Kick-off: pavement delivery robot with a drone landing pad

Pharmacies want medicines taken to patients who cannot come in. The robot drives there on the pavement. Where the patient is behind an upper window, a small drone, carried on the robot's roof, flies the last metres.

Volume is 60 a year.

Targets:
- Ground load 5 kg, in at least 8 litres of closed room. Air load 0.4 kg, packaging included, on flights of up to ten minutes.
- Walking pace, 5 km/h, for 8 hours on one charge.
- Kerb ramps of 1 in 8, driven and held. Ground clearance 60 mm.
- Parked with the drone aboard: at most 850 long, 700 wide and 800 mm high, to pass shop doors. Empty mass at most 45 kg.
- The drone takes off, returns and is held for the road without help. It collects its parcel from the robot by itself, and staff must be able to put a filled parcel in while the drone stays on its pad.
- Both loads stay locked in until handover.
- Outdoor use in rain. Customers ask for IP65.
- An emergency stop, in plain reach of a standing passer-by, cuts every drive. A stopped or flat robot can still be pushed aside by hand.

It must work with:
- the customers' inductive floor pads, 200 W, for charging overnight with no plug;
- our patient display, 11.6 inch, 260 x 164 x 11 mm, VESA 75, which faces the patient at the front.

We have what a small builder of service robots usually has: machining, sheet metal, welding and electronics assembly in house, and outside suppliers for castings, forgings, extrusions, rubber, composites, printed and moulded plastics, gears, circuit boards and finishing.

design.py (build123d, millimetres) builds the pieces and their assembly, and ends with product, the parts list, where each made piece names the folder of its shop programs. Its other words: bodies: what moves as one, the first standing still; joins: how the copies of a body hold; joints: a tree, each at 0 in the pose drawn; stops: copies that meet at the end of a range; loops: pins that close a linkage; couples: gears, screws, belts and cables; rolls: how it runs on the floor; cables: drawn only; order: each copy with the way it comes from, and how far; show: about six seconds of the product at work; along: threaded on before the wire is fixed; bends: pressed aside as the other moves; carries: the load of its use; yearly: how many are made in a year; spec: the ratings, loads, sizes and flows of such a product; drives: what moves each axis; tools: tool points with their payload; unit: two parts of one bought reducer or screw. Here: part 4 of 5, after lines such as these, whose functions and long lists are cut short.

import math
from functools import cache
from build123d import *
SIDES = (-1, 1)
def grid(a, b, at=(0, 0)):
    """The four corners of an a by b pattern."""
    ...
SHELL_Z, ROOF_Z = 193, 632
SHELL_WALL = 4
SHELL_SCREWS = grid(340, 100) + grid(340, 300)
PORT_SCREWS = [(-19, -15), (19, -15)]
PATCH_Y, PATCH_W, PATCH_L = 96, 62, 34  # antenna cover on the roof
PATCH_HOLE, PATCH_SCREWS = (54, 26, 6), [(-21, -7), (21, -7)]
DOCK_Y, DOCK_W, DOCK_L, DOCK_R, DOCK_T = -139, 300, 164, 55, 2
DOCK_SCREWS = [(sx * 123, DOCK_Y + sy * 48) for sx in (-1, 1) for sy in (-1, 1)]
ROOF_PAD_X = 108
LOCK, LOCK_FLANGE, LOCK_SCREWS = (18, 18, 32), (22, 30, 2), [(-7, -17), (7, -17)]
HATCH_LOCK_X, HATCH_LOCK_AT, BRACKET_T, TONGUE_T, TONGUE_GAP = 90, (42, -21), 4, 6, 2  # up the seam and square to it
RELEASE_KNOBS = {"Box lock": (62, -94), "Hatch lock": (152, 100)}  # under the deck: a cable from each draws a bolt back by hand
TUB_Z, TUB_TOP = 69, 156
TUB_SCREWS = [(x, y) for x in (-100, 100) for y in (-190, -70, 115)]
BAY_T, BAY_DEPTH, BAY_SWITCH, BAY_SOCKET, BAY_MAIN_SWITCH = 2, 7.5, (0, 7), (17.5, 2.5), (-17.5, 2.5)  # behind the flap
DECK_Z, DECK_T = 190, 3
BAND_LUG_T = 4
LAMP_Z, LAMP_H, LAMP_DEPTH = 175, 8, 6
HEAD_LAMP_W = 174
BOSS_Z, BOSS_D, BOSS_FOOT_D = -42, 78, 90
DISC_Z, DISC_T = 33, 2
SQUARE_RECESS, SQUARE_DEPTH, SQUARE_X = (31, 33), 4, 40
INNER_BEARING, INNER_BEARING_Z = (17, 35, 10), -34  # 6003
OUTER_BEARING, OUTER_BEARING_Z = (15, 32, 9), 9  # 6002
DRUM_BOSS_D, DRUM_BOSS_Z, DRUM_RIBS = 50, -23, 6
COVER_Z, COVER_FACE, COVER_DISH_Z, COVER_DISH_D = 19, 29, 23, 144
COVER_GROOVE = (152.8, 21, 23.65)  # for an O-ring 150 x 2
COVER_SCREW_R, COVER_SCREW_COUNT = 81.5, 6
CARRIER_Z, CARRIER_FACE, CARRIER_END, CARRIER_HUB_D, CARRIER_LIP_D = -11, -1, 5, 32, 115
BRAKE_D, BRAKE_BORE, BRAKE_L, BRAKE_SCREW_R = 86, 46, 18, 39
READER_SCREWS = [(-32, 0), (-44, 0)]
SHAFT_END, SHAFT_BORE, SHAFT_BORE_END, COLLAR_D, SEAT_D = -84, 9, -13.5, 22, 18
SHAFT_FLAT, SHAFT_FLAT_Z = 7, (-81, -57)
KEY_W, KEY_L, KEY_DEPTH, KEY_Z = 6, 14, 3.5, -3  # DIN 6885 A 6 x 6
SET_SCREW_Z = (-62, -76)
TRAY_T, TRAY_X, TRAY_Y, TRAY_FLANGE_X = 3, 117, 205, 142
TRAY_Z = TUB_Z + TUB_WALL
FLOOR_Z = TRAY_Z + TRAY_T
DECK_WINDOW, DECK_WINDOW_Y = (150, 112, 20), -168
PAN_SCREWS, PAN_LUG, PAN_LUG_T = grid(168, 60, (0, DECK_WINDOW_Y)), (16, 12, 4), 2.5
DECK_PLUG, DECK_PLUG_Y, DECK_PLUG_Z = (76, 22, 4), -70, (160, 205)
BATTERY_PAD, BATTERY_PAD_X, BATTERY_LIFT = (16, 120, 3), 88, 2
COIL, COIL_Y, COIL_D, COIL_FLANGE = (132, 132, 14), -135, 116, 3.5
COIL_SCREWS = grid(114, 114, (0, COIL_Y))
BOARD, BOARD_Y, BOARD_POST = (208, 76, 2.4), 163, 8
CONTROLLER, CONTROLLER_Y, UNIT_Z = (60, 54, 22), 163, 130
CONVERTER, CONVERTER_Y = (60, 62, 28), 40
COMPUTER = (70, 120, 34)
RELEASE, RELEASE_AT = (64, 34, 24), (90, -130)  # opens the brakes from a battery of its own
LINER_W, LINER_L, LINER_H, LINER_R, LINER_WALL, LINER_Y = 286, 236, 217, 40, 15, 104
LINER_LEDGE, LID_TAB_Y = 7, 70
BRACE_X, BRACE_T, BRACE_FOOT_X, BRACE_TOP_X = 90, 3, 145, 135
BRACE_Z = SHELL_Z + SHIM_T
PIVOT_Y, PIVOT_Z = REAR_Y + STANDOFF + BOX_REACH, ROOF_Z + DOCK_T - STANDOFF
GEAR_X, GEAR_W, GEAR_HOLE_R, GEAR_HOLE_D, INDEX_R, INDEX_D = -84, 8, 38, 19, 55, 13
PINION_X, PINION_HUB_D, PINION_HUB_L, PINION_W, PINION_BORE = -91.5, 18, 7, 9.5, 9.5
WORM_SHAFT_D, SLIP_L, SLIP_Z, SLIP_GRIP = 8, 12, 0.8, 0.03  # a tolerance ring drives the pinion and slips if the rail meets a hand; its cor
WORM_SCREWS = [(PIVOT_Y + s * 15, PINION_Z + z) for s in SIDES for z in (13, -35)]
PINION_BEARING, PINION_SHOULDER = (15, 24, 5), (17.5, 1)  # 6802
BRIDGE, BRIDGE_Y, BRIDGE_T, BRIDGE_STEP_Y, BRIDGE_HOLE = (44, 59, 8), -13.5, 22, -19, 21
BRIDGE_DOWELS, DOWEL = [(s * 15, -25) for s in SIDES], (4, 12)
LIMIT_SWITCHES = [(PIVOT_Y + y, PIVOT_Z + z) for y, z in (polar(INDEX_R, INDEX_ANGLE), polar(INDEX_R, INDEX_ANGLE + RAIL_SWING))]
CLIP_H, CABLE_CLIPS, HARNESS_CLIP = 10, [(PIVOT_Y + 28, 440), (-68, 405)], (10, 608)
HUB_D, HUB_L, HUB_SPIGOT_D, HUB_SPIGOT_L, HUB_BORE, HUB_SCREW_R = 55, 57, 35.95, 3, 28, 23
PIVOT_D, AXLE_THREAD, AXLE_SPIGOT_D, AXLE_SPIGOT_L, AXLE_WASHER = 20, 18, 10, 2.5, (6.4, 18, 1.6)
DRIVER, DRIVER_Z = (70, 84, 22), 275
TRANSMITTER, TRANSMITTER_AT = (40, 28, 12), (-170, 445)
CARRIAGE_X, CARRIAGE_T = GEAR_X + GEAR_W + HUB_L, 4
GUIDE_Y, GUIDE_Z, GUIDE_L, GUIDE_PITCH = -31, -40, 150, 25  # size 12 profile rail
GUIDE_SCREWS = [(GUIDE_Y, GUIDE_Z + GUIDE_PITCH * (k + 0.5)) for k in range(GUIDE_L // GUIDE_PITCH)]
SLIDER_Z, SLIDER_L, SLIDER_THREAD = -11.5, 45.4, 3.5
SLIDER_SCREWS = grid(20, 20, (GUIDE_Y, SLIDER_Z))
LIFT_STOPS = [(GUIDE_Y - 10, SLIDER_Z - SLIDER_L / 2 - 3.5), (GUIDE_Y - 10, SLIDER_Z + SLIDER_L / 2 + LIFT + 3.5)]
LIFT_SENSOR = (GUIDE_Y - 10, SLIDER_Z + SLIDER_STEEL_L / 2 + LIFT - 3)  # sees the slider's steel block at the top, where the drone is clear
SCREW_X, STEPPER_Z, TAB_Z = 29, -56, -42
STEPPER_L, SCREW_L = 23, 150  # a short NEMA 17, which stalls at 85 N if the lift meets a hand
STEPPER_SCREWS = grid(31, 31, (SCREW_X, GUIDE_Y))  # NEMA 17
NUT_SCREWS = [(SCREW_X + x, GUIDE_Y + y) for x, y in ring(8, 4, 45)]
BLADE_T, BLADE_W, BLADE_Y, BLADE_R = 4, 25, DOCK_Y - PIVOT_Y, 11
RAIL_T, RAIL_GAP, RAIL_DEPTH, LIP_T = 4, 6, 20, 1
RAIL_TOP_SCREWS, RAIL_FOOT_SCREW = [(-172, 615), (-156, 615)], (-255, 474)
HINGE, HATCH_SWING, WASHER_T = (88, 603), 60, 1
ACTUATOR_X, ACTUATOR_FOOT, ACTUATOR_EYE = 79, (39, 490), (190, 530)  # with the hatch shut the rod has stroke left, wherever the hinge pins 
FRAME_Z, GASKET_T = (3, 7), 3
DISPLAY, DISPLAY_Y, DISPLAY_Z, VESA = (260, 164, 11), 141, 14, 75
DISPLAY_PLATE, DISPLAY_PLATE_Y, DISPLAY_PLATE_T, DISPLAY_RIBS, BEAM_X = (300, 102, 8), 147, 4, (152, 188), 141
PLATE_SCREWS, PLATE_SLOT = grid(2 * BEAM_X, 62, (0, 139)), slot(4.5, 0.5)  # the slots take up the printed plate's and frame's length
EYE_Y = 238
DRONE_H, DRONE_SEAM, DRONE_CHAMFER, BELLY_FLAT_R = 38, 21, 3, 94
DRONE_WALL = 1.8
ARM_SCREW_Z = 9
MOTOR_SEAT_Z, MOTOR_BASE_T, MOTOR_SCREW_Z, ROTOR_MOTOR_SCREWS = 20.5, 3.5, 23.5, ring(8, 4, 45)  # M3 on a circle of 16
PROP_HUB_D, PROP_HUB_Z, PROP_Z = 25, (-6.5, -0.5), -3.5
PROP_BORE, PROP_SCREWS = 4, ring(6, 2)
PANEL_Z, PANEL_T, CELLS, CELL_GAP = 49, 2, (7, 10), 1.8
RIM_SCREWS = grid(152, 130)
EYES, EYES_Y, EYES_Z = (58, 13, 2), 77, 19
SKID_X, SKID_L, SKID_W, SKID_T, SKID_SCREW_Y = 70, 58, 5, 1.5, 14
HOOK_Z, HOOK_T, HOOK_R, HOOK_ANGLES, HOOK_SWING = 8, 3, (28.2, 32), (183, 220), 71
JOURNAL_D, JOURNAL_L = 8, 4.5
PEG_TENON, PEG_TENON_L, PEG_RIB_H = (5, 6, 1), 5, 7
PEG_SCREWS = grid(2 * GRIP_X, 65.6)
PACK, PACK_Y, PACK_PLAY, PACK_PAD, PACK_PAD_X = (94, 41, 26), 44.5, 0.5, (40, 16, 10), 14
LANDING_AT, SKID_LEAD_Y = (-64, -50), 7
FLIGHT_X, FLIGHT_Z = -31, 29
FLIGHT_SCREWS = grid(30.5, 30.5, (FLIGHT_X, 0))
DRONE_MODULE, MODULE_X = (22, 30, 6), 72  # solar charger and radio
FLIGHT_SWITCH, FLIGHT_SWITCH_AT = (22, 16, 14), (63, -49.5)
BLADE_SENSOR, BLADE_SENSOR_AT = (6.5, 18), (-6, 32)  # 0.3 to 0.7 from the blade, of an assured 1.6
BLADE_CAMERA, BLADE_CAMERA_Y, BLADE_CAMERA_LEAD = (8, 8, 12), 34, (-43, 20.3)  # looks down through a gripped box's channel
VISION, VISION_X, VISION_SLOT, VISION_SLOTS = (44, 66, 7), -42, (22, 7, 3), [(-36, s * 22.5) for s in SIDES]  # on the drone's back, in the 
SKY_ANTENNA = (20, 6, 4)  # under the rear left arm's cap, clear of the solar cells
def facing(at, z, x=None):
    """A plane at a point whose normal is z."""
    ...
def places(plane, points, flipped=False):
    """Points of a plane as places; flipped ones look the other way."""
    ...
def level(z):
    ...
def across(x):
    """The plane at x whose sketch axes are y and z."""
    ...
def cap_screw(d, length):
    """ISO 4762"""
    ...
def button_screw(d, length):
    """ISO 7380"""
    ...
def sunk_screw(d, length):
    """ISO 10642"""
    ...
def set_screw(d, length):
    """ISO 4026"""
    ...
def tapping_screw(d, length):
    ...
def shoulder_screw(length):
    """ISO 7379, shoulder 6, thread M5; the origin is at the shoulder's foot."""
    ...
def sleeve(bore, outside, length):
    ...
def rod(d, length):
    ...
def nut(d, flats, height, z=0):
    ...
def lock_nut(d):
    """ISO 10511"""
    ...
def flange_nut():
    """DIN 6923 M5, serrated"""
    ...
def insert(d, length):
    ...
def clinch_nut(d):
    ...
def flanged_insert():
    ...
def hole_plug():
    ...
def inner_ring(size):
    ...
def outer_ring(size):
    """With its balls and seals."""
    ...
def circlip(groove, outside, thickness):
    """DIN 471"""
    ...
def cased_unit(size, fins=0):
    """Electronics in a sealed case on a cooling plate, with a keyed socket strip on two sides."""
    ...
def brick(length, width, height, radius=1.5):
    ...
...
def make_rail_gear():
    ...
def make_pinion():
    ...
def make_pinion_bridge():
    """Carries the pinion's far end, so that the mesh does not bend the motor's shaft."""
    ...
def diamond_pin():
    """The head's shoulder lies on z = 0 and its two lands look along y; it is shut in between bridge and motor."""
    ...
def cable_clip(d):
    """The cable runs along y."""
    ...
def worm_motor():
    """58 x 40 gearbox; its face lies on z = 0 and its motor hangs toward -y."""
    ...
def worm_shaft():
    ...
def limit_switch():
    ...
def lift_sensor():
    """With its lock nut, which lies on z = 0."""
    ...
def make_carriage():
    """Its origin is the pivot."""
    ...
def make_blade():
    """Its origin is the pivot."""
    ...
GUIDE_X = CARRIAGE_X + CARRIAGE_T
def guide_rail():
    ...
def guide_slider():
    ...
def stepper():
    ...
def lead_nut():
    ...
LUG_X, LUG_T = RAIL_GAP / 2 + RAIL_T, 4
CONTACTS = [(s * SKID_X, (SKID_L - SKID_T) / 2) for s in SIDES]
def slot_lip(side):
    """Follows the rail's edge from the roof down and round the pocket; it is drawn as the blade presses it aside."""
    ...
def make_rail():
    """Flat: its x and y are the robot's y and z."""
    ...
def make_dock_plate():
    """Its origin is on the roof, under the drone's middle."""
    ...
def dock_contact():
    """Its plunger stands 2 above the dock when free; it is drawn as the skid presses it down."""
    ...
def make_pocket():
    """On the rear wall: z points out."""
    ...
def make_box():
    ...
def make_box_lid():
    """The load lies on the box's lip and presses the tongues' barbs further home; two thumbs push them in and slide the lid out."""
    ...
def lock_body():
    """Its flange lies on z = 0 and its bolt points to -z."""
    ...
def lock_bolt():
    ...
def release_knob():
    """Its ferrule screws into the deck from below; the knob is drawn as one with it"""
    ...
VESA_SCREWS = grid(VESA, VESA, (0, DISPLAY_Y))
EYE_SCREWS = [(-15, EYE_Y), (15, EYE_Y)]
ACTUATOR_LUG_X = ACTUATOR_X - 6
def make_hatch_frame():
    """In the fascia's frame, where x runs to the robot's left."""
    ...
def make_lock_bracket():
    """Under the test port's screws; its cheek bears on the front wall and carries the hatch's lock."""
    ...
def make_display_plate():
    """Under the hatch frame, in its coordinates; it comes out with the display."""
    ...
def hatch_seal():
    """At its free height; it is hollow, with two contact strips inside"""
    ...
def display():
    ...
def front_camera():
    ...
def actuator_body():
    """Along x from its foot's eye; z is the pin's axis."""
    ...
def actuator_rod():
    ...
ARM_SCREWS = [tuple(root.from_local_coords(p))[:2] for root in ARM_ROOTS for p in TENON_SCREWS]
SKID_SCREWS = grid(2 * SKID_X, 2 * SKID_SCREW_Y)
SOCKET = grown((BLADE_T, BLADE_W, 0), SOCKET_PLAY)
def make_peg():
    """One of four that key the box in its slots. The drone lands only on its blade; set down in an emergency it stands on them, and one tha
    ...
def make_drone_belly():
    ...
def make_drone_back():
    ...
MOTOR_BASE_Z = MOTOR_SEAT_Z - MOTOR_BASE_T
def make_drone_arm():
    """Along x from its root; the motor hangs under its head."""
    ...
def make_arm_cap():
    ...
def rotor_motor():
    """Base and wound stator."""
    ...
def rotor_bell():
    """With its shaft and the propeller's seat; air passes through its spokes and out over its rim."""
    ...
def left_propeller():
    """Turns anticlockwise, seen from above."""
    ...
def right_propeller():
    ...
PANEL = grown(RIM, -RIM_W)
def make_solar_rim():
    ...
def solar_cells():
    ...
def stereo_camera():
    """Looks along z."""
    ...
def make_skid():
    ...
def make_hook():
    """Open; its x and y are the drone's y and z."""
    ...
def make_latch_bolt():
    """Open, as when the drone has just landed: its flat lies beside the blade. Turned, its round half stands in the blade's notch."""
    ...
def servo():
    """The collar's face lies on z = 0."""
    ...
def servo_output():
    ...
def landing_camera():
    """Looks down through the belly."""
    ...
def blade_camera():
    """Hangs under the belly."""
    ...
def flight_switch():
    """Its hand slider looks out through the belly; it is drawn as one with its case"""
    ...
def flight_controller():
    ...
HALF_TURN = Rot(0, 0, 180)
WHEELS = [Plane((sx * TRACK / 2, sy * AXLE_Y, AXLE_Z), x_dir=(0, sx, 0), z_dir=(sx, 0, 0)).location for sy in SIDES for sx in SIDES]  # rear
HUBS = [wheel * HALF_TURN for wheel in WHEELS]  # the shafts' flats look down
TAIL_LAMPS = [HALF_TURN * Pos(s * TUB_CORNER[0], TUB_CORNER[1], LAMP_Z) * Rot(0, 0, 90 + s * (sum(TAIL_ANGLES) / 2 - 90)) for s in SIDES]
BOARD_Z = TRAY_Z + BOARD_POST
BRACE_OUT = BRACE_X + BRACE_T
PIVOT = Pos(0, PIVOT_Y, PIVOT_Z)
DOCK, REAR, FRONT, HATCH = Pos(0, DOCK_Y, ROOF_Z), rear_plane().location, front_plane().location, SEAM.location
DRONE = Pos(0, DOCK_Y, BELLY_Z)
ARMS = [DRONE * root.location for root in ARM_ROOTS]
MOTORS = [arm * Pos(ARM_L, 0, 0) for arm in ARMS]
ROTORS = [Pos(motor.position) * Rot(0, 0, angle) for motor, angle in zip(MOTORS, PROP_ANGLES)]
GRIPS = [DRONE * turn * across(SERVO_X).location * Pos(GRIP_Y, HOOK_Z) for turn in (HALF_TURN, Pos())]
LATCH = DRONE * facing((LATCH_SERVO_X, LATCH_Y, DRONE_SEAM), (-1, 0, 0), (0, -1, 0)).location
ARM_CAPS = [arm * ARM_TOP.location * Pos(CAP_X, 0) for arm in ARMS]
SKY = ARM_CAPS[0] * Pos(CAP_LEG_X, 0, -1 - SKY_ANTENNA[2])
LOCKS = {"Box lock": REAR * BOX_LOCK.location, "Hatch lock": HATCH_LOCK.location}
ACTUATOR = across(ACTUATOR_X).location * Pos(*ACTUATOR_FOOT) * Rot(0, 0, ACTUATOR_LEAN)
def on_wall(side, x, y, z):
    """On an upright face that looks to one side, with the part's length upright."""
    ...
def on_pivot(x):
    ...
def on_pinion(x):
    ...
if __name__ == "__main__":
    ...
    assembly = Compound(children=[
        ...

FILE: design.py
        *[p * lock_nut(4) for p in places(level(FLOOR_Z + COIL_FLANGE), COIL_SCREWS)],  # Receiver nut
        Pos(*RELEASE_AT, FLOOR_Z) * Rot(0, 0, 90) * cased_unit(RELEASE),  # Brake release-1
        *[p * lock_nut(4) for p in places(level(FLOOR_Z + 2), RELEASE_SCREWS)],  # Release nut
        *[p * sleeve(3, 4.2, BOARD_POST) for p in places(level(TRAY_Z), BOARD_SCREWS)],  # Standoff
        Pos(0, BOARD_Y, BOARD_Z) * make_power_board(),  # Power board-1
        *[p * button_screw(3, 6) for p in places(level(BOARD_Z + BOARD[2]), BOARD_SCREWS)],  # Board screw
        *[on_wall(sx, WALL_X, sy * CONTROLLER_Y, UNIT_Z) * cased_unit(CONTROLLER) for sy in SIDES for sx in SIDES],  # Motor controller
        on_wall(-1, WALL_X, -CONVERTER_Y, UNIT_Z) * cased_unit(CONVERTER, 7),  # Converter 24 V-1
        on_wall(-1, WALL_X, CONVERTER_Y, UNIT_Z) * cased_unit(CONVERTER, 7),  # Converter 12 V-1
        on_wall(1, WALL_X, 0, UNIT_Z) * cased_unit(COMPUTER, 15),  # Computer-1
        *[on_wall(s, WALL_X + 2, *p) * button_screw(4, 8) for s in SIDES for p in UNIT_SCREWS[s]],  # Unit screw
        *[on_wall(-s, -TRAY_X, *p) * clinch_nut(4) for s in SIDES for p in UNIT_SCREWS[s]],  # Unit nut

        *[p * make_axle_plug() for p in HUBS],  # Axle plug
        *[h * p * set_screw(8, 20) for h in HUBS for p in places(above(SHAFT_FLAT + 20), [(z, 0) for z in SET_SCREW_Z])],  # Shaft screw
        *[p * make_hub_shaft() for p in HUBS],  # Hub shaft
        *[p * lead_potting() for p in HUBS],  # Lead potting
        *[p * Pos(0, 0, SHAFT_END) * hub_plug() for p in HUBS],  # Hub plug
        *[p * above(SEAT_D / 2 - KEY_DEPTH).location * Pos(KEY_Z, 0) * brick(KEY_L - 0.04, KEY_W, KEY_W, KEY_W / 2 - 0.01) for p in HUBS],  # Key
        *[p * make_stator_carrier() for p in HUBS],  # Stator carrier
        *[p * Pos(0, 0, CARRIER_END) * circlip(CLIP_GROOVE[0], 22, 1.2) for p in HUBS],  # Carrier circlip
        *[p * stator() for p in HUBS],  # Stator
        *[p * winding() for p in HUBS],  # Winding
        *[p * encoder_reader() for p in HUBS],  # Encoder reader
        *[h * p * button_screw(3, 8) for h in HUBS for p in places(level(CARRIER_Z - 3), READER_SCREWS, True)],  # Reader screw
        *[p * brake_body() for p in HUBS],  # Brake
        *[h * p * cap_screw(3, 20) for h in HUBS for p in places(level(CARRIER_FACE + BRAKE_L - 4), BRAKE_SCREWS)],  # Brake screw
        *[p * brake_disc() for p in WHEELS],  # Brake disc
        *[p * Pos(0, 0, INNER_BEARING_Z) * inner_ring(INNER_BEARING) for p in HUBS],  # Drum bearing inner ring
        *[p * Pos(0, 0, INNER_BEARING_Z) * outer_ring(INNER_BEARING) for p in WHEELS],  # Drum bearing outer ring
        *[p * Pos(0, 0, OUTER_BEARING_Z) * inner_ring(OUTER_BEARING) for p in HUBS],  # Cover bearing inner ring
        *[p * Pos(0, 0, OUTER_BEARING_Z) * outer_ring(OUTER_BEARING) for p in WHEELS],  # Cover bearing outer ring
        *[p * make_drum() for p in WHEELS],  # Drum
        *[p * Pos(0, 0, BOSS_Z + 0.5) * shaft_seal() for p in WHEELS],  # Shaft seal
        *[p * Pos(0, 0, DRUM_BOSS_Z) * encoder_ring() for p in WHEELS],  # Encoder ring
        *[p * rotor_ring() for p in WHEELS],  # Magnet ring
        *[p * make_tyre() for p in WHEELS],  # Tyre
        *[p * make_side_cover() for p in WHEELS],  # Side cover
        *[p * Pos(0, 0, sum(COVER_GROOVE[1:]) / 2) * cover_ring() for p in WHEELS],  # Cover seal
        *[w * p * sunk_screw(3, 10) for w in WHEELS for p in places(level(COVER_FACE), COVER_SCREWS)],  # Cover screw
        *[p * make_wheel_disc() for p in WHEELS],  # Wheel disc
        *[w * p * button_screw(3, 6) for w in WHEELS for p in places(level(DISC_Z - SQUARE_DEPTH), DISC_SCREWS)],  # Disc screw

        Pos(0, 0, TUB_TOP) * rim_seal(),  # Rim seal-1
        Pos(0, 0, DECK_Z) * make_deck(),  # Deck-1
        Pos(0, DECK_WINDOW_Y, DECK_Z) * make_drain_pan(),  # Drain pan-1
        *[p * button_screw(3, 6) for p in places(level(DECK_Z - PAN_LUG_T), PAN_SCREWS, True)],  # Pan screw
        Pos(0, DECK_PLUG_Y, SHELL_Z) * deck_plug(),  # Deck plug-1
        *[p * button_screw(3, 6) for p in places(level(SHELL_Z + 2), DECK_PLUG_SCREWS)],  # Deck plug screw
        Pos() * make_front_band(),  # Front band-1
        HALF_TURN * make_rear_band(),  # Rear band-1
        *[p * rod(3, 12) for p in places(level(SHELL_Z), ALL_BAND_SCREWS, True)],  # Band stud
        *[p * lock_nut(3) for p in places(level(DECK_Z - BAND_LUG_T), ALL_BAND_SCREWS, True)],  # Band nut
        *[p * make_tail_lens() for p in TAIL_LAMPS],  # Tail lens
        *[p * tail_strip() for p in TAIL_LAMPS],  # Tail lamp
        Pos(0, LAMP_Y - LAMP_DEPTH / 2, LAMP_Z) * make_head_lens(),  # Head lens-1
        Pos(0, LAMP_Y - LAMP_DEPTH - 1.5, LAMP_Z) * brick(HEAD_LAMP_W, 3, LAMP_H, 0.5),  # Head lamp-1
        Pos(0, LINER_Y, SHELL_Z) * make_liner(),  # Liner-1
        Pos(0, LINER_Y, SHELL_Z + LINER_H - LINER_WALL) * make_liner_lid(),  # Liner lid-1
        Pos(0, LINER_Y + LID_TAB_Y, SHELL_Z + LINER_H) * lid_tab(),  # Lid tab-1

        Pos() * make_left_brace(),  # Left brace-1
        Pos() * make_right_brace(),  # Right brace-1
        *[p * rod(5, 25) for p in places(level(DECK_Z), FOOT_SCREWS)],  # Brace stud
        *[Pos(x, y, SHELL_Z) * Rot(0, 0, 180 * (x < 0)) * make_brace_shim() for x, y in FOOT_SCREWS],  # Brace shim
        *[p * sleeve(5.3, 10, WASHER_T) for p in places(level(BRACE_Z + BRACE_T), FOOT_SCREWS)],  # Brace washer
        *[p * lock_nut(5) for p in places(level(BRACE_Z + BRACE_T + WASHER_T), FOOT_SCREWS)],  # Brace nut
        on_wall(1, BRACE_OUT, PIVOT_Y, DRIVER_Z) * cased_unit(DRIVER),  # Rail controller-1
        *[on_wall(1, BRACE_OUT + 2, *p) * button_screw(4, 8) for p in DRIVER_SCREWS],  # Controller screw
        *[on_wall(-1, -BRACE_X, *p) * clinch_nut(4) for p in DRIVER_SCREWS],  # Controller nut
        on_wall(1, BRACE_OUT, *TRANSMITTER_AT) * brick(*TRANSMITTER),  # Stop transmitter-1
        on_pinion(-BRACE_OUT) * worm_motor(),  # Rail motor-1
        on_pinion(-BRACE_OUT) * worm_shaft(),  # Rail motor shaft-1
        *[p * sunk_screw(4, 8) for p in places(across(-BRACE_X), WORM_SCREWS[::2])],  # Rail motor screw
        on_pinion(PINION_X) * make_pinion(),  # Pinion-1
        on_pinion(PINION_X + SLIP_Z) * sleeve(WORM_SHAFT_D - SLIP_GRIP, PINION_BORE + SLIP_GRIP, SLIP_L),  # Slip ring-1
        on_pinion(-BRACE_X) * make_pinion_bridge(),  # Pinion bridge-1
        across(0.3 - BRACE_OUT).location * Pos(*BRACE_DOWELS[0]) * rod(*DOWEL),  # Bridge dowel-1
        across(-BRACE_X).location * Pos(*BRACE_DOWELS[1]) * diamond_pin(),  # Bridge diamond pin-1
        on_pinion(BRIDGE_RELIEF - BRACE_X) * inner_ring(PINION_BEARING),  # Pinion bearing inner ring-1
        on_pinion(BRIDGE_RELIEF - BRACE_X) * outer_ring(PINION_BEARING),  # Pinion bearing outer ring-1
        *[p * cap_screw(4, 30) for p in places(across(BRIDGE_T - BRACE_X), WORM_SCREWS[1::2])],  # Bridge screw
        *[p * limit_switch() for p in places(across(-BRACE_X), LIMIT_SWITCHES)],  # Limit switch
        *[p * nut(8, 13, 4) for p in places(across(-BRACE_X), LIMIT_SWITCHES)],  # Limit switch nut
        *[on_wall(-1, -BRACE_X, *p) * Rot(0, 0, 90) * cable_clip(3) for p in CABLE_CLIPS],  # Cable clip
        on_wall(1, -BRACE_X, *HARNESS_CLIP) * cable_clip(4),  # Harness clip-1
        on_pivot(0) * make_pivot_axle(),  # Pivot axle-1
        *[on_wall(s, BRACE_OUT, PIVOT_Y, PIVOT_Z) * sleeve(*AXLE_WASHER) for s in SIDES],  # Axle washer
        *[on_wall(s, BRACE_OUT + AXLE_WASHER[2], PIVOT_Y, PIVOT_Z) * cap_screw(6, 16) for s in SIDES],  # Axle screw
        on_pivot(AXLE_CLIP - 1) * circlip(AXLE_GROOVE[0], 18.7, 1),  # Axle circlip-1
        *[on_pivot(x) * inner_ring(OUTER_BEARING) for x in (AXLE_CLIP, AXLE_SHOULDER - OUTER_BEARING[2])],  # Pivot bearing inner ring
        *[on_pivot(x) * outer_ring(OUTER_BEARING) for x in (AXLE_CLIP, AXLE_SHOULDER - OUTER_BEARING[2])],  # Pivot bearing outer ring
        on_pivot(CARRIAGE_X - HUB_L / 2) * make_carriage_hub(),  # Carriage hub-1
        on_pivot(GEAR_X) * make_rail_gear(),  # Rail gear-1
        *[PIVOT * p * button_screw(4, 16) for p in places(across(GEAR_X), HUB_SCREWS, True)],  # Gear screw
        PIVOT * make_carriage(),  # Carriage-1
        *[PIVOT * p * button_screw(4, 12) for p in places(across(GUIDE_X), HUB_SCREWS)],  # Carriage screw
        PIVOT * guide_rail(),  # Guide rail-1
        PIVOT * guide_slider(),  # Guide slider-1
        *[PIVOT * p * cap_screw(3, 8) for p in places(across(GUIDE_X + 3.5), GUIDE_SCREWS)],  # Guide screw
        *[PIVOT * p * cap_screw(4, 6) for p in places(across(GUIDE_X + 2), LIFT_STOPS)],  # Lift stop
        *[PIVOT * p * sleeve(4.2, 7, 2) for p in places(across(GUIDE_X), LIFT_STOPS)],  # Lift stop spacer
        on_pivot(CARRIAGE_X) * Pos(*LIFT_SENSOR) * lift_sensor(),  # Lift sensor-1
        PIVOT * Pos(SCREW_X, GUIDE_Y, STEPPER_Z) * stepper(),  # Lift motor-1
        PIVOT * Pos(SCREW_X, GUIDE_Y, STEPPER_Z + 4 - STEPPER_L) * rod(8, SCREW_L + STEPPER_L - 4),  # Lead screw-1
        *[PIVOT * p * cap_screw(3, 8) for p in places(level(STEPPER_Z + CARRIAGE_T), STEPPER_SCREWS)],  # Lift motor screw
        PIVOT * Pos(SCREW_X, GUIDE_Y, TAB_Z) * lead_nut(),  # Lead nut-1
        *[PIVOT * p * cap_screw(3, 8) for p in places(level(TAB_Z - 3.5), NUT_SCREWS, True)],  # Nut screw
        PIVOT * make_blade(),  # Blade-1
        *[PIVOT * p * sleeve(3.2, 9, 1) for p in places(across(BLADE_T / 2), SLIDER_SCREWS)],  # Blade washer
        *[PIVOT * p * cap_screw(3, 8) for p in places(across(BLADE_T / 2 + 1), SLIDER_SCREWS)],  # Blade screw

        Pos() * make_shell(),  # Shell-1
        *[p * flanged_insert() for p in places(level(SHELL_Z + SHELL_WALL), SHELL_SCREWS)],  # Shell insert
        *[p * cap_screw(6, 14) for p in places(level(DECK_Z - TRAY_T), SHELL_SCREWS, True)],  # Shell screw
        *[p * hole_plug() for p in places(level(TUB_Z), SHELL_SCREWS)],  # Hole plug
        DOCK * make_dock_plate(),  # Dock plate-1
        *[p * button_screw(5, 16) for p in places(level(ROOF_Z + DOCK_T), DOCK_SCREWS)],  # Dock screw
        *[p * clinch_nut(5) for p in places(level(BRACE_TOP - BRACE_T), DOCK_SCREWS, True)],  # Dock nut
        *[Pos(s * ROOF_PAD_X, DOCK_Y, BRACE_TOP) * brick(*BATTERY_PAD) for s in SIDES],  # Roof pad
        *[DOCK * p * dock_contact() for p in places(level(DOCK_T), CONTACTS)],  # Dock contact
        *[across(x).location * make_rail() for x in (-LUG_X, RAIL_GAP / 2)],  # Rail
        across(0).location * slot_lip(-1),  # Left lip-1
        across(0).location * slot_lip(1),  # Right lip-1
        *[on_wall(s, LUG_X + LUG_T, *p) * button_screw(4, 8) for s in SIDES for p in RAIL_TOP_SCREWS + [RAIL_FOOT_SCREW]],  # Rail screw
        REAR * make_pocket(),  # Pocket-1
        LOCKS["Box lock"] * lock_body(),  # Box lock-1
        LOCKS["Box lock"] * lock_bolt(),  # Box lock bolt-1
        REAR * make_box(),  # Box-1
        REAR * make_box_lid(),  # Box lid-1
        FRONT * make_test_port(),  # Test port-1
        FRONT * Pos(0, 0, -SHELL_WALL) * test_unit(),  # Test unit-1
        Pos() * make_lock_bracket(),  # Lock bracket-1
        LOCKS["Hatch lock"] * lock_body(),  # Hatch lock-1
        LOCKS["Hatch lock"] * lock_bolt(),  # Hatch lock bolt-1
        *[LOCKS["Box lock"] * p * tapping_screw(2.9, 9.5) for p in places(level(2), LOCK_SCREWS)],  # Lock screw
        *[LOCKS["Hatch lock"] * p * cap_screw(3, 12) for p in places(level(2), LOCK_SCREWS)],  # Hatch lock screw

        *[LOCKS["Hatch lock"] * p * sleeve(3.2, 9, 1) for p in places(level(-BRACKET_T), LOCK_SCREWS, True)],  # Hatch lock washer
        *[LOCKS["Hatch lock"] * p * lock_nut(3) for p in places(level(-BRACKET_T - 1), LOCK_SCREWS, True)],  # Hatch lock nut
        *[p * release_knob() for p in places(level(DECK_Z), RELEASE_KNOBS.values())],  # Release knob
        *[FRONT * p * tapping_screw(2.9, 16) for p in places(level(-SHELL_WALL - 2 - BRACKET_T), PORT_SCREWS, True)],  # Port screw
        Pos(0, PATCH_Y, ROOF_Z) * make_antenna_cover(),  # Antenna cover-1
        Pos(0, PATCH_Y, ROOF_Z - SHELL_WALL) * antenna(),  # Antenna-1
        *[Pos(0, PATCH_Y) * p * tapping_screw(2.2, 9.5) for p in places(level(ROOF_Z - SHELL_WALL - 5), PATCH_SCREWS, True)],  # Antenna screw

        HATCH * make_fascia(),  # Fascia-1
        HATCH * make_hatch_frame(),  # Hatch frame-1
        HATCH * hatch_seal(),  # Hatch gasket-1
        HATCH * Pos(0, DISPLAY_Y, DISPLAY_Z) * display(),  # Display-1
        HATCH * make_display_plate(),  # Display plate-1
        *[HATCH * p * button_screw(4, 20) for p in places(level(FRAME_Z[0] - DISPLAY_PLATE_T), VESA_SCREWS, True)],  # Display screw
        *[HATCH * p * insert(4, 8) for p in places(level(FRAME_Z[0]), PLATE_SCREWS, True)],  # Plate insert
        *[HATCH * p * button_screw(4, 10) for p in places(level(FRAME_Z[0] - DISPLAY_PLATE_T), PLATE_SCREWS, True)],  # Plate screw
        HATCH * Pos(0, EYE_Y, FRAME_Z[1]) * front_camera(),  # Front camera-1
        *[HATCH * p * button_screw(3, 8) for p in places(level(FRAME_Z[0]), EYE_SCREWS, True)],  # Camera screw
        *[on_wall(s, BRACE_OUT + WASHER_T, *HINGE) * shoulder_screw(12) for s in SIDES],  # Hinge pin
        *[on_wall(s, BRACE_OUT, *HINGE) * sleeve(5.3, 10, WASHER_T) for s in SIDES],  # Hinge washer
        *[on_wall(-s, -BRACE_X, *HINGE) * flange_nut() for s in SIDES],  # Hinge nut
        ACTUATOR * actuator_body(),  # Hatch actuator-1
        ACTUATOR * actuator_rod(),  # Hatch actuator rod-1
        on_wall(-1, WASHER_T - BRACE_X, *ACTUATOR_FOOT) * shoulder_screw(20),  # Foot pin-1
        on_wall(-1, -BRACE_X, *ACTUATOR_FOOT) * sleeve(5.3, 10, WASHER_T),  # Foot pin washer-1
        on_wall(1, BRACE_OUT, *ACTUATOR_FOOT) * clinch_nut(5),  # Foot pin nut-1
        on_wall(1, ACTUATOR_LUG_X, *ACTUATOR_EYE) * shoulder_screw(12),  # Eye pin-1
        on_wall(1, ACTUATOR_LUG_X, *ACTUATOR_EYE) * insert(5, 9.5),  # Eye pin insert-1

        DRONE * make_drone_belly(),  # Drone belly-1
        DRONE * make_drone_back(),  # Drone back-1
        *[p * make_drone_arm() for p in ARMS],  # Drone arm
        *[DRONE * p * tapping_screw(2.9, 25) for p in places(level(ARM_SCREW_Z), ARM_SCREWS, True)],  # Arm screw
        *[p * make_arm_cap() for p in ARM_CAPS],  # Arm cap
        SKY * brick(*SKY_ANTENNA, 0.5),  # Drone antenna-1
        *[p * rotor_motor() for p in MOTORS],  # Rotor motor
        *[m * p * sunk_screw(3, 6) for m in MOTORS for p in places(level(MOTOR_SCREW_Z), ROTOR_MOTOR_SCREWS)],  # Rotor motor screw
        *[p * rotor_bell() for p in ROTORS],  # Rotor bell
        *[p * left_propeller() for p in ROTORS[::3]],  # Left propeller
        *[p * right_propeller() for p in ROTORS[1:3]],  # Right propeller
        *[r * p * button_screw(3, 10) for r in ROTORS for p in places(level(PROP_HUB_Z[0]), PROP_SCREWS, True)],  # Propeller screw
        DRONE * make_solar_rim(),  # Solar rim-1
        *[DRONE * p * tapping_screw(2.9, 9.5) for p in places(level(DRONE_H - DRONE_WALL), RIM_SCREWS, True)],  # Rim screw
        DRONE * Pos(0, 0, PANEL_Z) * brick(*PANEL[:2], PANEL_T, PANEL[2]),  # Solar laminate-1
        DRONE * Pos(0, 0, PANEL_Z + PANEL_T) * solar_cells(),  # Solar cells-1
        *[DRONE * facing((0, s * EYES_Y, EYES_Z), (0, s, 0)).location * stereo_camera() for s in SIDES],  # Stereo camera
        *[DRONE * Pos(0, s * PACK_Y, DRONE_WALL) * brick(*PACK) for s in SIDES],  # Flight battery
        *[DRONE * Pos(PACK_PAD_X, s * PACK_Y, DRONE_H - DRONE_WALL - PACK_PAD[2]) * brick(*PACK_PAD) for s in SIDES],  # Flight battery pad
        DRONE * Pos(*FLIGHT_SWITCH_AT) * flight_switch(),  # Flight switch-1
        DRONE * across(SOCKET[0] / 2 + 0.3).location * Pos(*BLADE_SENSOR_AT) * rod(*BLADE_SENSOR),  # Blade sensor-1
        DRONE * Pos(FLIGHT_X, 0, FLIGHT_Z) * flight_controller(),  # Flight controller-1
        *[DRONE * p * tapping_screw(2.2, 6.5) for p in places(level(FLIGHT_Z), FLIGHT_SCREWS, True)],  # Flight controller screw
        DRONE * Pos(MODULE_X, 0, DRONE_H - DRONE_WALL - DRONE_MODULE[2]) * brick(*DRONE_MODULE),  # Solar charger-1
        DRONE * Pos(-MODULE_X, 0, DRONE_H - DRONE_WALL - DRONE_MODULE[2]) * brick(*DRONE_MODULE),  # Drone radio-1
        *[DRONE * Pos(s * SKID_X, 0, 0) * make_skid() for s in SIDES],  # Skid
        *[DRONE * p * tapping_screw(2.2, 6.5) for p in places(level(-SKID_T), SKID_SCREWS, True)],  # Skid screw
        DRONE * Pos(*LANDING_AT) * landing_camera(),  # Landing camera-1
        DRONE * Pos(0, BLADE_CAMERA_Y) * blade_camera(),  # Blade camera-1
        DRONE * Pos(VISION_X, 0, DRONE_H) * brick(*VISION),  # Vision computer-1
        *[DRONE * Pos(x, 0) * Rot(0, 0, 180 * (y < 0)) * make_peg() for x, y in PEG_SCREWS],  # Peg
        *[DRONE * p * tapping_screw(2.2, 6.5) for p in places(level(PEG_RIB_H), PEG_SCREWS)],  # Peg screw
        LATCH * servo(),  # Latch servo-1
        LATCH * servo_output(),  # Latch servo output-1
        LATCH * Pos(0, 0, 0.5) * make_latch_bolt(),  # Latch bolt-1
        *[p * servo() for p in GRIPS],  # Grip servo
        *[p * servo_output() for p in GRIPS],  # Grip servo output
        *[p * Pos(0, 0, 0.5) * make_hook() for p in GRIPS],  # Hook
        *[p * Pos(0, 0, 0.5 + HOOK_T + JOURNAL_L) * cap_screw(2, 8) for p in GRIPS],  # Hook screw
    ])

# ---------------------------------------------------------------- product

GREY, PALE, TEAL, BLACK, DARK = "#b9b3b2 plastic", "#c9cacc paint", "#4f9ea4 paint", "#2a2a2c plastic", "#55565a plastic"
BLACK_PAINT = "#2a2a2c paint"
UP, DOWN, RIGHT, LEFT, AHEAD, BACK = (0, 0, 1), (0, 0, -1), (1, 0, 0), (-1, 0, 0), (0, 1, 0), (0, -1, 0)


def made(name, material, finish, **more):
    return {name: {"folder": name.lower().replace(" ", "_"), "material": material, "finish": finish, **more}}


def bought(name, what, finish=None, grams=None, **more):
    return {name: {"bought": what, **({"finish": finish} if finish else {}), **({"grams": grams} if grams else {}), **more}}


def threads(d, pitch, points, start, end, male=False, plane=Plane.XY):
    return [{"male": male, "d": d, "pitch": pitch, "from": tuple(plane.from_local_coords((*p, start))), "to": tuple(plane.from_local_coords((*p, end)))} for p in points]


def all_of(name, count, first=1):
    return [f"{name}-{first + k}" for k in range(count)]


def of(k, *kinds):
    """The copies of the k-th wheel, rotor or grip; a kind is a name, or a name and how many each has."""
    return [copy for kind in kinds for name, count in [(kind, 1) if isinstance(kind, str) else kind] for copy in all_of(name, count, k * count + 1)]


def one(*names):
    return of(0, *names)


def put(copies, way=None, travel=None, **more):
    return {"put": copies, **({"from": tuple(way), "travel": travel} if way else {}), **more}


def group(name, *steps):
    return {"group": name, "steps": list(steps)}


def looks(place, sign=1):
    return tuple(round(sign * v, 6) for v in Plane(place).z_dir)


HUB_MOTOR = "frameless brushless outer-rotor motor 156 x 16, 36 V, 4 N m rated, 12 N m peak, 40 poles of NdFeB N42SH, with Hall sensors"
WHEEL_BRAKE = "flat spring-applied brake 86 x 18, 6 N m, 24 V, 18 W to open and 5 W to stay open"
WHEEL_ENCODER = "magnetic ring encoder 50 mm, 5 V, 4096 counts"
WORM_MOTOR = "worm gear motor 24 V 15 W, 10 rpm, 3.5 N m, self-locking, with encoder and double-ended shaft"
LIFT_MOTOR = "lead screw stepper motor 17 x 23, Tr8 x 2, 150 long, 1 A, 0.13 N m"
GUIDE = "profile rail and carriage miniature 12, long, 150 long, 3.72 kN"
HATCH_ACTUATOR = "micro linear actuator 12 V 12 W, 200 N, 8 mm/s, stroke 100, holds 102 N unpowered and yields above that, with position feedback"
ROTOR_MOTOR = "brushless outrunner motor 2310, 700 rpm/V, 14.8 V 200 W"
SERVO = "micro servo 5 V 3 W, 0.18 N m, metal gears, with horn"
PUSH_BUTTON = "panel stop button 16 mm, latching, flush, two positive-opening break contacts (IEC 60947-5-1), 3 A"
LIP_SEAL = "lip seal strip 7 x 1, EPDM, cut to length"
SOLAR = "solar panel 256 x 216, 18 V 10 W, laminated"
PROPELLER = "three-blade propeller 10 x 4.5, moulded in carbon-filled nylon, balanced"
SOLENOID_LOCK = "solenoid bolt 24 V 6 W, 6 mm, stroke 8, spring-locked, sealed, with position switch and an eye for a release cable"
HEAVY_WASHER = "heavy washer DIN 7349 M3, 9 x 1"
SHOULDER_THREAD = threads(5, 0.8, [(0, 0)], -2.4, -9.5, male=True)
SCREWS = {  # those in metal threads go in with threadlocker, which is not listed as a join
    "Tub screw": "ISO7380 M4x8", "Saddle screw": "ISO4762 M6x35", "Ear screw": "ISO4762 M5x12", "Stud": "STUD M4x12", "Strap nut": "ISO10511 M4", "Receiver nut": "ISO10511 M4", "Standoff": "STANDOFF M3x8",
    "Board screw": "ISO7380 M3x6", "Unit screw": "ISO7380 M4x8", "Shaft screw": "ISO4026 M8x20", "Reader screw": "ISO7380 M3x8", "Brake screw": "ISO4762 M3x20", "Cover screw": "ISO10642 M3x10",
    "Band stud": "STUD M3x12", "Band nut": "ISO10511 M3", "Brace stud": "STUD M5x25", "Brace washer": "ISO7089 M5", "Brace nut": "ISO10511 M5", "Controller screw": "ISO7380 M4x8",
    "Bridge screw": "ISO4762 M4x30", "Limit switch nut": "ISO4035 M8x1", "Tub nut": "CLINCH M4", "Unit nut": "CLINCH M4", "Controller nut": "CLINCH M4", "Dock nut": "CLINCH M5",
    "Rail motor screw": "ISO10642 M4x8", "Bridge dowel": "ISO2338 4x12", "Axle screw": "ISO4762 M6x16", "Gear screw": "ISO7380 M4x16", "Carriage screw": "ISO7380 M4x12", "Guide screw": "ISO4762 M3x8",
    "Lift stop": "ISO4762 M4x6", "Lift motor screw": "ISO4762 M3x8", "Nut screw": "ISO4762 M3x8", "Blade screw": "ISO4762 M3x8", "Shell screw": "ISO4762 M6x14",
    "Rail screw": "ISO7380 M4x8", "Port screw": "TAPPING 2.9x16", "Antenna screw": "TAPPING 2.2x9.5", "Display screw": "ISO7380 M4x20", "Plate screw": "ISO7380 M4x10", "Plate insert": "INSERT M4x8", "Camera screw": "ISO7380 M3x8", "Foot pin nut": "CLINCH M5",
    "Hinge washer": "ISO7089 M5", "Foot pin washer": "ISO7089 M5", "Nut bar screw": "ISO10642 M3x10", "Deck plug screw": "ISO7380 M3x6", "Lock screw": "TAPPING 2.9x9.5",
    "Hatch lock screw": "ISO4762 M3x12", "Hatch lock nut": "ISO10511 M3", "Pan screw": "ISO7380 M3x6", "Release nut": "ISO10511 M4", "Peg screw": "TAPPING 2.2x6.5",
    "Eye pin insert": "INSERT M5x9.5", "Arm screw": "TAPPING 2.9x25", "Propeller screw": "ISO7380 M3x10", "Rim screw": "TAPPING 2.9x9.5",
    "Flight controller screw": "TAPPING 2.2x6.5", "Skid screw": "TAPPING 2.2x6.5", "Hook screw": "ISO4762 M2x8",
}
PIECES = {
    **made("Shell", "HDPE", GREY), **made("Fascia", "PC", "#141416 plastic"), **made("Tub", "ASA", BLACK),
    **made("Liner", "foam", "#3c3c3e plastic"), **made("Liner lid", "foam", "#3c3c3e plastic"),  # expanded polypropylene
    **made("Front band", "PA12", BLACK), **made("Rear band", "PA12", BLACK), **made("Tail lens", "acrylic", "#f01438 plastic"), **made("Head lens", "acrylic", "white plastic"),
    **made("Sensor bezel", "PA12", BLACK), **made("Service bay", "PA12", BLACK), **made("Flap", "PA12", BLACK), **made("Test port", "PA12", TEAL), **made("Antenna cover", "PA12", TEAL),
    **made("Tray", "aluminium 5052-H32", "aluminium"), **made("Deck", "aluminium 5052-H32", BLACK_PAINT), **made("Battery strap", "aluminium 5052-H32", "aluminium"),
    **made("Axle tube", "aluminium 6061-T6", BLACK_PAINT), **made("Axle plug", "aluminium 6061-T6", BLACK_PAINT), **made("Saddle", "aluminium 6061-T6", "aluminium"),
    **made("Nut bar", "aluminium 6061-T6", "aluminium"), **made("Power board", "FR4", "green plastic"),
    **made("Hub shaft", "stainless steel 303", "stainless steel"), **made("Stator carrier", "aluminium 6061-T6", "aluminium"), **made("Drum", "aluminium A356", "#8c8c8e paint"),
    **made("Side cover", "aluminium 6061-T6", "aluminium"), **made("Tyre", "rubber NR", "#2b2b2d rubber"), **made("Wheel disc", "PA12", PALE),
    **made("Left brace", "aluminium 5052-H32", "aluminium"), **made("Right brace", "aluminium 5052-H32", "aluminium"), **made("Brace shim", "aluminium 5052-H32", "aluminium"), **made("Pivot axle", "aluminium 6061-T6", "aluminium"),
    **made("Carriage hub", "aluminium 6061-T6", "aluminium"), **made("Rail gear", "aluminium 7075-T6", "aluminium"), **made("Pinion", "steel C45", "blackened steel"), **made("Pinion bridge", "aluminium 6061-T6", "aluminium"),
    **made("Carriage", "aluminium 5052-H32", "aluminium"), **made("Rail", "aluminium 5052-H32", BLACK_PAINT),
    **made("Blade", "stainless steel 304", "stainless steel"),
    **made("Dock plate", "PA12", TEAL), **made("Pocket", "PA12", TEAL), **made("Box", "PA12", "#b9b3b2 paint"), **made("Box lid", "PA12", "#b9b3b2 paint"),
    **made("Hatch frame", "PA12", BLACK), **made("Display plate", "PA12", BLACK), **made("Lock bracket", "PA12", BLACK), **made("Drain pan", "PA12", BLACK), **made("Drain pipe", "PA12", BLACK),
    **made("Drone belly", "PA12", BLACK), **made("Drone back", "PA12", BLACK), **made("Drone arm", "PA12", BLACK), **made("Arm cap", "PA12", TEAL), **made("Solar rim", "PA12", TEAL),
    **made("Hook", "PA12", BLACK), **made("Latch bolt", "PA12", BLACK), **made("Peg", "PA12", BLACK),
    **made("Skid", "brass C260", "black nickel"),

    **{name: {"bought": size} for name, size in SCREWS.items()},
    **bought("Battery", "lithium-ion battery 36 V 20 Ah, 10S6P, with management board, on-off input, thermistor and thermal fuse", "#24406e plastic", 3900),
    **bought("Charging receiver", "wireless charging receiver 42 V 200 W", "black plastic", 750),
    **bought("Motor controller", "brushless motor controller 36 V, 10 A peak, CAN, with brake output and hand release input", "aluminium", 130),
    **bought("Brake release", "hand release unit for four spring brakes, 24 V, 80 W for 1 s and 25 W lasting, with timer and a high-rate 5 Wh reserve battery, its protection and thermistor", "black plastic", 120),
    **bought("Converter 24 V", "DC-DC converter 36 V to 24 V 120 W, sealed", "aluminium", 180),
    **bought("Converter 12 V", "DC-DC converter 36 V to 12 V 120 W, sealed", "aluminium", 180),
    **bought("Computer", "fanless computer 12 V 25 W with inertial unit, satellite receiver, cellular and Wi-Fi module", "#303236 paint", 520),
    **bought("Range camera", "time-of-flight camera 20 mm, 5 V 1 W, USB", "#2f4644 plastic", 9),
    **bought("Stop switch", PUSH_BUTTON, "stainless steel", 13.7, material="stainless steel 304", threads=threads(16, 1, [(0, 0)], 0, -15, male=True)),
    **bought("Stop button", PUSH_BUTTON, "stainless steel", 2.3, material="stainless steel 304"),
    **bought("Stop switch nut", PUSH_BUTTON, "nickel", 2.4, material="nickel brass", threads=threads(16, 1, [(0, 0)], -BAY_T, -BAY_T - 3)),
    **bought("Service socket", "USB type C panel socket, sealed", "black plastic", 3),
    **bought("Main switch", "sealed slide switch 48 V 0.5 A, two poles, on - off - sprung", "black plastic", 3),
    **bought("Deck plug", "sealed bulkhead plug and socket, 48 ways with 3 coaxial, keyed", "black plastic", 48),
    **bought("Hub plug", "sealed in-line plug and socket 12 mm for hub motors, 3 x 10 A and 11 signals, keyed", "black plastic", 6),
    **bought("Stop transmitter", "flight termination transmitter 868 MHz, 36 V 0.5 W", "black plastic", 18),
    **bought("Box lock", SOLENOID_LOCK, "zinc steel", 40), **bought("Box lock bolt", SOLENOID_LOCK, "stainless steel", 7),
    **bought("Hatch lock", SOLENOID_LOCK, "zinc steel", 40), **bought("Hatch lock bolt", SOLENOID_LOCK, "stainless steel", 7),
    **bought("Speaker", "speaker 40 mm, 8 ohm 2 W, with microphone", "black plastic", 14),
    **bought("Tail lamp", "LED strip 8 x 3, red, 12 V 1 W", "red plastic", 4), **bought("Head lamp", "LED strip 8 x 3, white, 12 V 3 W", "white plastic", 7),
    **bought("Stator", HUB_MOTOR, "steel", 540, material="electrical steel"), **bought("Winding", HUB_MOTOR, "copper", 330, material="copper"), **bought("Magnet ring", HUB_MOTOR, "nickel", 350, material="steel"),
    **bought("Brake", WHEEL_BRAKE, "zinc steel", 380), **bought("Brake disc", WHEEL_BRAKE, "dark grey plastic", 25),
    **bought("Encoder reader", WHEEL_ENCODER, "black plastic", 5), **bought("Encoder ring", WHEEL_ENCODER, "dark grey plastic", 14),
    **bought("Drum bearing inner ring", "BEARING 6003"), **bought("Drum bearing outer ring", "BEARING 6003"),
    **bought("Cover bearing inner ring", "BEARING 6002"), **bought("Cover bearing outer ring", "BEARING 6002"),
    **bought("Pivot bearing inner ring", "BEARING 6002"), **bought("Pivot bearing outer ring", "BEARING 6002"),
    **bought("Pinion bearing inner ring", "BEARING 6802"), **bought("Pinion bearing outer ring", "BEARING 6802"),
    **bought("Shaft seal", "rotary shaft seal 17 x 30 x 7, type A, nbr", "black rubber", 7.4, material="rubber"), **bought("Cover seal", "ORING 150x2"),
    **bought("Key", "parallel key DIN6885 A 6 x 6 x 14, steel C45", "bright steel", 3.6, material="steel C45"),
    **bought("Blade washer", HEAVY_WASHER, "zinc steel", 0.4, material="steel"), **bought("Hatch lock washer", HEAVY_WASHER, "zinc steel", 0.4, material="steel"),
    **bought("Axle washer", "large or penny washer ISO7093 M6, 18 x 1.6, zinc steel", "zinc steel", 2.8, material="steel"),
    **bought("Lift stop spacer", "steel spacer ring 4.2 x 7 x 2", "zinc steel", 0.4, material="steel"),
    **bought("Carrier circlip", "retaining ring DIN 471 for an 18 mm shaft", "blackened spring steel", 1.1, material="spring steel"),
    **bought("Axle circlip", "retaining ring DIN 471 for a 15 mm shaft", "blackened spring steel", 0.7, material="spring steel"),
    **bought("Shell insert", "knurled press-in insert M6 with an 18 mm flange", "brass", 4.6, material="brass", threads=threads(6, 1, [(0, 0)], -3.8, 4)),
    **bought("Hole plug", "blind rubber grommet for a 12 mm hole, 3 mm panel", "black rubber", 0.5, material="rubber"),
    **bought("Rotor motor screw", "ISO10642 M3x6", "blackened steel"), **bought("Disc screw", "ISO7380 M3x6", TEAL), **bought("Dock screw", "ISO7380 M5x16", "stainless steel"),
    **bought("Rail controller", "three-axis motor controller 24 V 5 A, CAN, with two solenoid outputs and a 16.8 V 2 A charger output", "aluminium", 190),
    **bought("Rail motor", WORM_MOTOR, "zinc steel", 375, threads=threads(4, 0.7, MOTOR_SCREWS, 0, -6)), **bought("Rail motor shaft", WORM_MOTOR, "bright steel", 21),
    **bought("Bridge diamond pin", "diamond locating pin, head 6 x 2.5, press-fit shank 4 x 9.5, hardened and ground", "bright steel", 1.3),
    **bought("Slip ring", "tolerance ring 8 x 9.5 x 12, a torque limiter that slips at 2.2 N m", "stainless steel", 0.6, material="spring steel"),
    **bought("Limit switch", "inductive proximity switch M8 x 1, 24 V, 2 mm on all metals", "nickel", 14, threads=threads(8, 1, [(0, 0)], 5, -BRACE_T, male=True)),
    **bought("Lift sensor", "inductive proximity sensor M5 x 0.5, 24 V, 1.5 mm", "nickel", 4, threads=threads(5, 0.5, [(0, 0)], CARRIAGE_T + 2.2, 0, male=True)),
    **bought("Guide rail", GUIDE, "bright steel", 98, material="steel"), **bought("Guide slider", GUIDE, "bright steel", 54, material="steel", threads=threads(3, 0.5, SLIDER_SCREWS, 13, 13 - SLIDER_THREAD, plane=across(GUIDE_X))),
    **bought("Lift motor", LIFT_MOTOR, "black paint", 140, threads=threads(3, 0.5, grid(31, 31), 0, -4.5)), **bought("Lead screw", LIFT_MOTOR, "stainless steel", 53), **bought("Lead nut", LIFT_MOTOR, "brass", 12, material="brass"),
    **bought("Dock contact", "spring contact 5 x 12, 3 mm travel, gold plated, 5 A", "brass", 1.4, material="brass"),
    **bought("Button magnet", "MAGNET 5x2"), **bought("Flap magnet", "MAGNET 5x2"),
    **bought("Hatch gasket", "hollow anti-pinch seal strip 7 x 7 with a contact edge, EPDM sponge, self-adhesive, cut to length", "black rubber", 32, material="foam"),
    **bought("Lid tab", "self-adhesive webbing pull loop 20 x 40", "black plastic", 1, material="PA6"),
    **bought("Release knob", "release cable 1.2 mm in a 4 mm sheath, with a pull knob on an M6 panel ferrule", "red plastic", 14, threads=threads(6, 1, [(0, 0)], 0, DECK_T + 5, male=True)),
    **bought("Rim seal", "foam seal tape 2.6 x 3, EPDM, self-adhesive, cut to length", "black rubber", 2, material="foam"),
    **bought("Battery pad", "foam strip 16 x 3, EPDM, self-adhesive, cut to length", "black rubber", 0.9, material="foam"),
    **bought("Roof pad", "foam strip 16 x 3, EPDM, self-adhesive, cut to length", "black rubber", 0.9, material="foam"),
    **bought("Flight battery pad", "foam strip 16 x 10, soft polyurethane, self-adhesive, cut to length", "black rubber", 0.5, material="foam"),
    **bought("Tube grommet", "split rubber grommet 14 x 7 for a curved wall of 3 mm", "black rubber", 1, material="rubber"),
    **bought("Lead potting", "silicone potting compound", "black rubber", 0.3, material="silicone"),
    **bought("Cable clip", "self-adhesive stand-off clip for a 3 mm cable", "black plastic", 0.6, material="PA6"),
    **bought("Harness clip", "self-adhesive stand-off clip for a 4 mm cable", "black plastic", 0.6, material="PA6"),
    **bought("Left lip", LIP_SEAL, "black rubber", 3.4, material="rubber"), **bought("Right lip", LIP_SEAL, "black rubber", 3.4, material="rubber"),
    **bought("Test unit", "test-strip reader with pulse oximeter, 5 V 2 W, USB", "black plastic", 85),
    **bought("Antenna", "patch antenna for satellite positioning, cellular and Wi-Fi", "black plastic", 18),
    **bought("Display", "display 11.6 inch, 12 V 8 W, VESA 75", "black plastic", 480, threads=threads(4, 0.7, grid(VESA, VESA), 0, 7)),
    **bought("Front camera", "wide-angle camera module 5 V 1 W, USB", "black plastic", 12, threads=threads(3, 0.5, [(x, 0) for x, _ in EYE_SCREWS], 0, 5)),
    **bought("Hinge pin", "shoulder screw 6 x 12, M5, ISO 7379, 12.9", "blackened steel", 6.4, material="alloy steel 12.9", threads=SHOULDER_THREAD),
    **bought("Hinge nut", "serrated flange nut DIN 6923 M5", "zinc steel", 1.9, material="steel", threads=threads(5, 0.8, [(0, 0)], 0, 5)),
    **bought("Eye pin", "shoulder screw 6 x 12, M5, ISO 7379, 12.9", "blackened steel", 6.4, material="alloy steel 12.9", threads=SHOULDER_THREAD),
    **bought("Foot pin", "shoulder screw 6 x 20, M5, ISO 7379, 12.9", "blackened steel", 8.2, material="alloy steel 12.9", threads=SHOULDER_THREAD),
    **bought("Hatch actuator", HATCH_ACTUATOR, "aluminium", 100), **bought("Hatch actuator rod", HATCH_ACTUATOR, "aluminium", 22),
    **bought("Rotor motor", ROTOR_MOTOR, "black paint", 27, threads=threads(3, 0.5, ROTOR_MOTOR_SCREWS, MOTOR_SEAT_Z, MOTOR_BASE_Z)),
    **bought("Rotor bell", ROTOR_MOTOR, "black paint", 21, threads=threads(3, 0.5, PROP_SCREWS, PROP_HUB_Z[1], PROP_HUB_Z[1] + 5)),
    **bought("Left propeller", f"{PROPELLER}, anticlockwise", DARK, 15), **bought("Right propeller", f"{PROPELLER}, clockwise", DARK, 15),
    **bought("Solar laminate", SOLAR, "#e2e2e4 plastic", 120), **bought("Solar cells", SOLAR, "#5c5b5e plastic", 25),
    **bought("Stereo camera", "stereo depth camera 58 x 13, 5 V 1.5 W", "#e2645c paint", 14),
    **bought("Flight battery", "lithium polymer battery 7.4 V 5 Ah with protection board and thermistor", "#24406e plastic", 205),
    **bought("Flight controller", "flight controller 30.5 x 30.5 with four 20 A speed controllers, 14.8 V", "green plastic", 19),
    **bought("Solar charger", "solar charge regulator 16.8 V 2 A with dock input", "green plastic", 7), **bought("Drone radio", "telemetry radio with satellite receiver, 5 V 1 W", "green plastic", 7),
    **bought("Landing camera", "camera module 16 x 16, 5 V 0.5 W", "black plastic", 4),
    **bought("Blade camera", "wide-angle camera module 8 x 8, 5 V 0.5 W", "black plastic", 2),
    **bought("Vision computer", "vision computer 44 x 66 with four camera inputs, 5 V 4 W, coated", "green plastic", 18),
    **bought("Drone antenna", "satellite positioning antenna 20 x 6, active, with coaxial lead", "black plastic", 2),
    **bought("Flight switch", "flight termination switch 14.8 V 60 A, solid state, with its own 868 MHz receiver and a hand slider", "black plastic", 16),
    **bought("Blade sensor", "inductive proximity sensor 6.5 mm, 5 V, 2 mm on all metals, normally closed", "nickel", 4),
    **bought("Latch servo", SERVO, "black plastic", 12), **bought("Latch servo output", SERVO, "brass", 1.5),
    **bought("Grip servo", SERVO, "black plastic", 12), **bought("Grip servo output", SERVO, "brass", 1.5, threads=threads(2, 0.4, [(0, 0)], 2.5, -2.5)),
}

WHEEL_NAMES = ["rear left wheel", "rear right wheel", "front left wheel", "front right wheel"]
ROTOR_NAMES = ["rear left rotor", "rear right rotor", "front left rotor", "front right rotor"]
GRIP_NAMES = ["left grip", "right grip"]
LIPS = ["Left lip-1", "Right lip-1"]
PROPELLERS = ["Left propeller-1", "Right propeller-1", "Right propeller-2", "Left propeller-2"]
BODIES = {
    "chassis": one("Tray"),
    **{name: of(k, "Drum", "Tyre", "Side cover", "Cover seal", ("Cover screw", COVER_SCREW_COUNT), "Wheel disc", ("Disc screw", 2), "Magnet ring", "Encoder ring", "Shaft seal",
                "Drum bearing outer ring", "Cover bearing outer ring", "Brake disc") for k, name in enumerate(WHEEL_NAMES)},
    "pinion": one("Pinion", "Slip ring", "Rail motor shaft", "Pinion bearing inner ring"),
    "carriage": one("Carriage", "Carriage hub", "Rail gear", ("Pivot bearing outer ring", 2), ("Gear screw", 4), ("Carriage screw", 4), "Guide rail", ("Guide screw", len(GUIDE_SCREWS)), ("Lift stop", 2), ("Lift stop spacer", 2),
                    "Lift sensor", "Lift motor", ("Lift motor screw", 4)),
    "lead screw": one("Lead screw"),
    "blade": one("Blade", "Guide slider", ("Blade screw", 4), ("Blade washer", 4), "Lead nut", ("Nut screw", 4)),
    "drone": one("Drone belly", "Drone back", ("Drone arm", 4), ("Arm screw", 8), ("Arm cap", 4), ("Rotor motor", 4), ("Rotor motor screw", 16), "Solar rim", ("Rim screw", 4), "Solar laminate", "Solar cells",
                 ("Stereo camera", 2), ("Flight battery", 2), "Flight controller", ("Flight controller screw", 4), "Solar charger", "Drone radio", ("Skid", 2), ("Skid screw", 4), "Latch servo",
                 "Landing camera", "Blade camera", "Vision computer", ("Peg", 4), ("Peg screw", 4), ("Grip servo", 2), ("Flight battery pad", 2), "Flight switch", "Blade sensor", "Drone antenna"),
    **{name: [PROPELLERS[k]] + of(k, "Rotor bell", ("Propeller screw", 2)) for k, name in enumerate(ROTOR_NAMES)},
    **{name: of(k, "Hook", "Hook screw", "Grip servo output") for k, name in enumerate(GRIP_NAMES)},
    "latch": one("Latch bolt", "Latch servo output"),
    "box": one("Box", "Box lid"),
    "box bolt": one("Box lock bolt"),
    "hatch bolt": one("Hatch lock bolt"),
    "stop button": one("Stop button", "Button magnet"),
    "flap": one("Flap", "Flap magnet"),
    "hatch": one("Fascia", "Hatch frame", "Hatch gasket", "Display", "Display plate", ("Display screw", 4), ("Plate insert", 4), ("Plate screw", 4), "Front camera", ("Camera screw", 2), "Eye pin", "Eye pin insert"),
    "actuator": one("Hatch actuator"),
    "actuator rod": one("Hatch actuator rod"),
}

JOINS = [
    *[[f"Axle plug-{k + 1}", f"Axle tube-{k // 2 + 1}", "glue"] for k in range(4)],
    *[of(k, a, b) + [how] for k in range(4) for a, b, how in (
        ("Stator", "Stator carrier", "glue"), ("Lead potting", "Hub shaft", "glue"), ("Hub plug", "Hub shaft", "glue"), ("Magnet ring", "Drum", "glue"), ("Tyre", "Drum", "glue"), ("Encoder ring", "Drum", "glue"), ("Shaft seal", "Drum", "press"),
        ("Drum bearing outer ring", "Drum", "press"), ("Cover bearing outer ring", "Side cover", "press"), ("Carrier circlip", "Hub shaft", "snap"), ("Range camera", "Sensor bezel", "glue"), ("Arm cap", "Drone arm", "snap"))],
    *[[copy, "Tub-1", "glue"] for copy in one(("Sensor bezel", 4), "Service bay", "Speaker", "Rim seal", "Drain pipe")],
    *[[lip, f"Rail-{k + 1}", "glue"] for k, lip in enumerate(LIPS)],
    *[[copy, "Tray-1", "press"] for copy in one(("Standoff", 4), ("Stud", len(STUDS)), ("Tub nut", len(TUB_SCREWS)), ("Unit nut", 14))],
    *[[copy, "Deck-1", "press"] for copy in one(("Band stud", len(ALL_BAND_SCREWS)), ("Brace stud", 4))],
    *[[copy, "Tray-1", "glue"] for copy in all_of("Battery pad", 2)],
    *[[f"Tube grommet-{k + 1}", f"Axle tube-{k // 2 + 1}", "snap"] for k in range(4)],
    *[[copy, "Shell-1", "press"] for copy in all_of("Shell insert", len(SHELL_SCREWS))],
    *[[copy, "Tub-1", "snap"] for copy in all_of("Hole plug", len(SHELL_SCREWS))],
    *[[copy, brace_name, "press"] for k, brace_name in enumerate(one("Left brace", "Right brace")) for copy in of(k, ("Dock nut", 2))],
    *[[copy, brace_name, "glue"] for k, brace_name in enumerate(one("Left brace", "Right brace")) for copy in of(k, "Roof pad")],
    *[[copy, "Pinion bridge-1", "press"] for copy in one("Bridge dowel", "Bridge diamond pin")],
    *[[copy, "Right brace-1", "press"] for copy in all_of("Controller nut", 2)],
    *[[copy, "Right brace-1", "glue"] for copy in one(("Cable clip", 2), "Stop transmitter")], one("Harness clip", "Left brace") + ["glue"],
    # Dock plate, antenna cover, test port, pocket and deck are bedded on the shell in butyl against rain, and so are the tub's screws, its axle tubes, the drain pan and the bands' ends; it is not drawn
    *[[copy, "Deck-1", "glue"] for copy in one("Front band", "Rear band")],
    *[[copy, "Rear band-1", "glue"] for copy in one(("Tail lens", 2), ("Tail lamp", 2))],
    *[[copy, "Front band-1", "glue"] for copy in one("Head lens", "Head lamp")],
    *[[copy, "Carriage hub-1", "press"] for copy in all_of("Pivot bearing outer ring", 2)],
    *[[copy, "Dock plate-1", "glue"] for copy in all_of("Dock contact", 2)],
    *[[copy, "Hatch frame-1", "press"] for copy in all_of("Plate insert", 4)],
    *[[copy, "Drone belly-1", "glue"] for copy in one(("Stereo camera", 2), "Landing camera", "Blade camera", "Flight switch")],
    *[[copy, "Drone back-1", "glue"] for copy in one(("Flight battery pad", 2), "Blade sensor", "Vision computer")],
    *[one(a, b) + [how] for a, b, how in (
        ("Service socket", "Service bay", "glue"), ("Main switch", "Service bay", "glue"), ("Liner lid", "Liner", "rests"), ("Drone antenna", "Arm cap", "glue"), ("Flap magnet", "Flap", "glue"), ("Button magnet", "Stop button", "glue"),
        ("Liner", "Deck", "glue"), ("Foot pin nut", "Right brace", "press"), ("Eye pin insert", "Display plate", "press"), ("Pinion bearing outer ring", "Pinion bridge", "glue"), ("Solar cells", "Solar laminate", "glue"),
        ("Slip ring", "Pinion", "press"), ("Slip ring", "Rail motor shaft", "press"), ("Axle circlip", "Pivot axle", "snap"), ("Latch bolt", "Latch servo output", "glue"), ("Box lid", "Box", "snap"),
        ("Hatch frame", "Fascia", "glue"), ("Hatch gasket", "Hatch frame", "glue"), ("Lid tab", "Liner lid", "glue"), ("Solar laminate", "Solar rim", "glue"), ("Solar charger", "Drone back", "glue"), ("Drone radio", "Drone back", "glue"))],
]
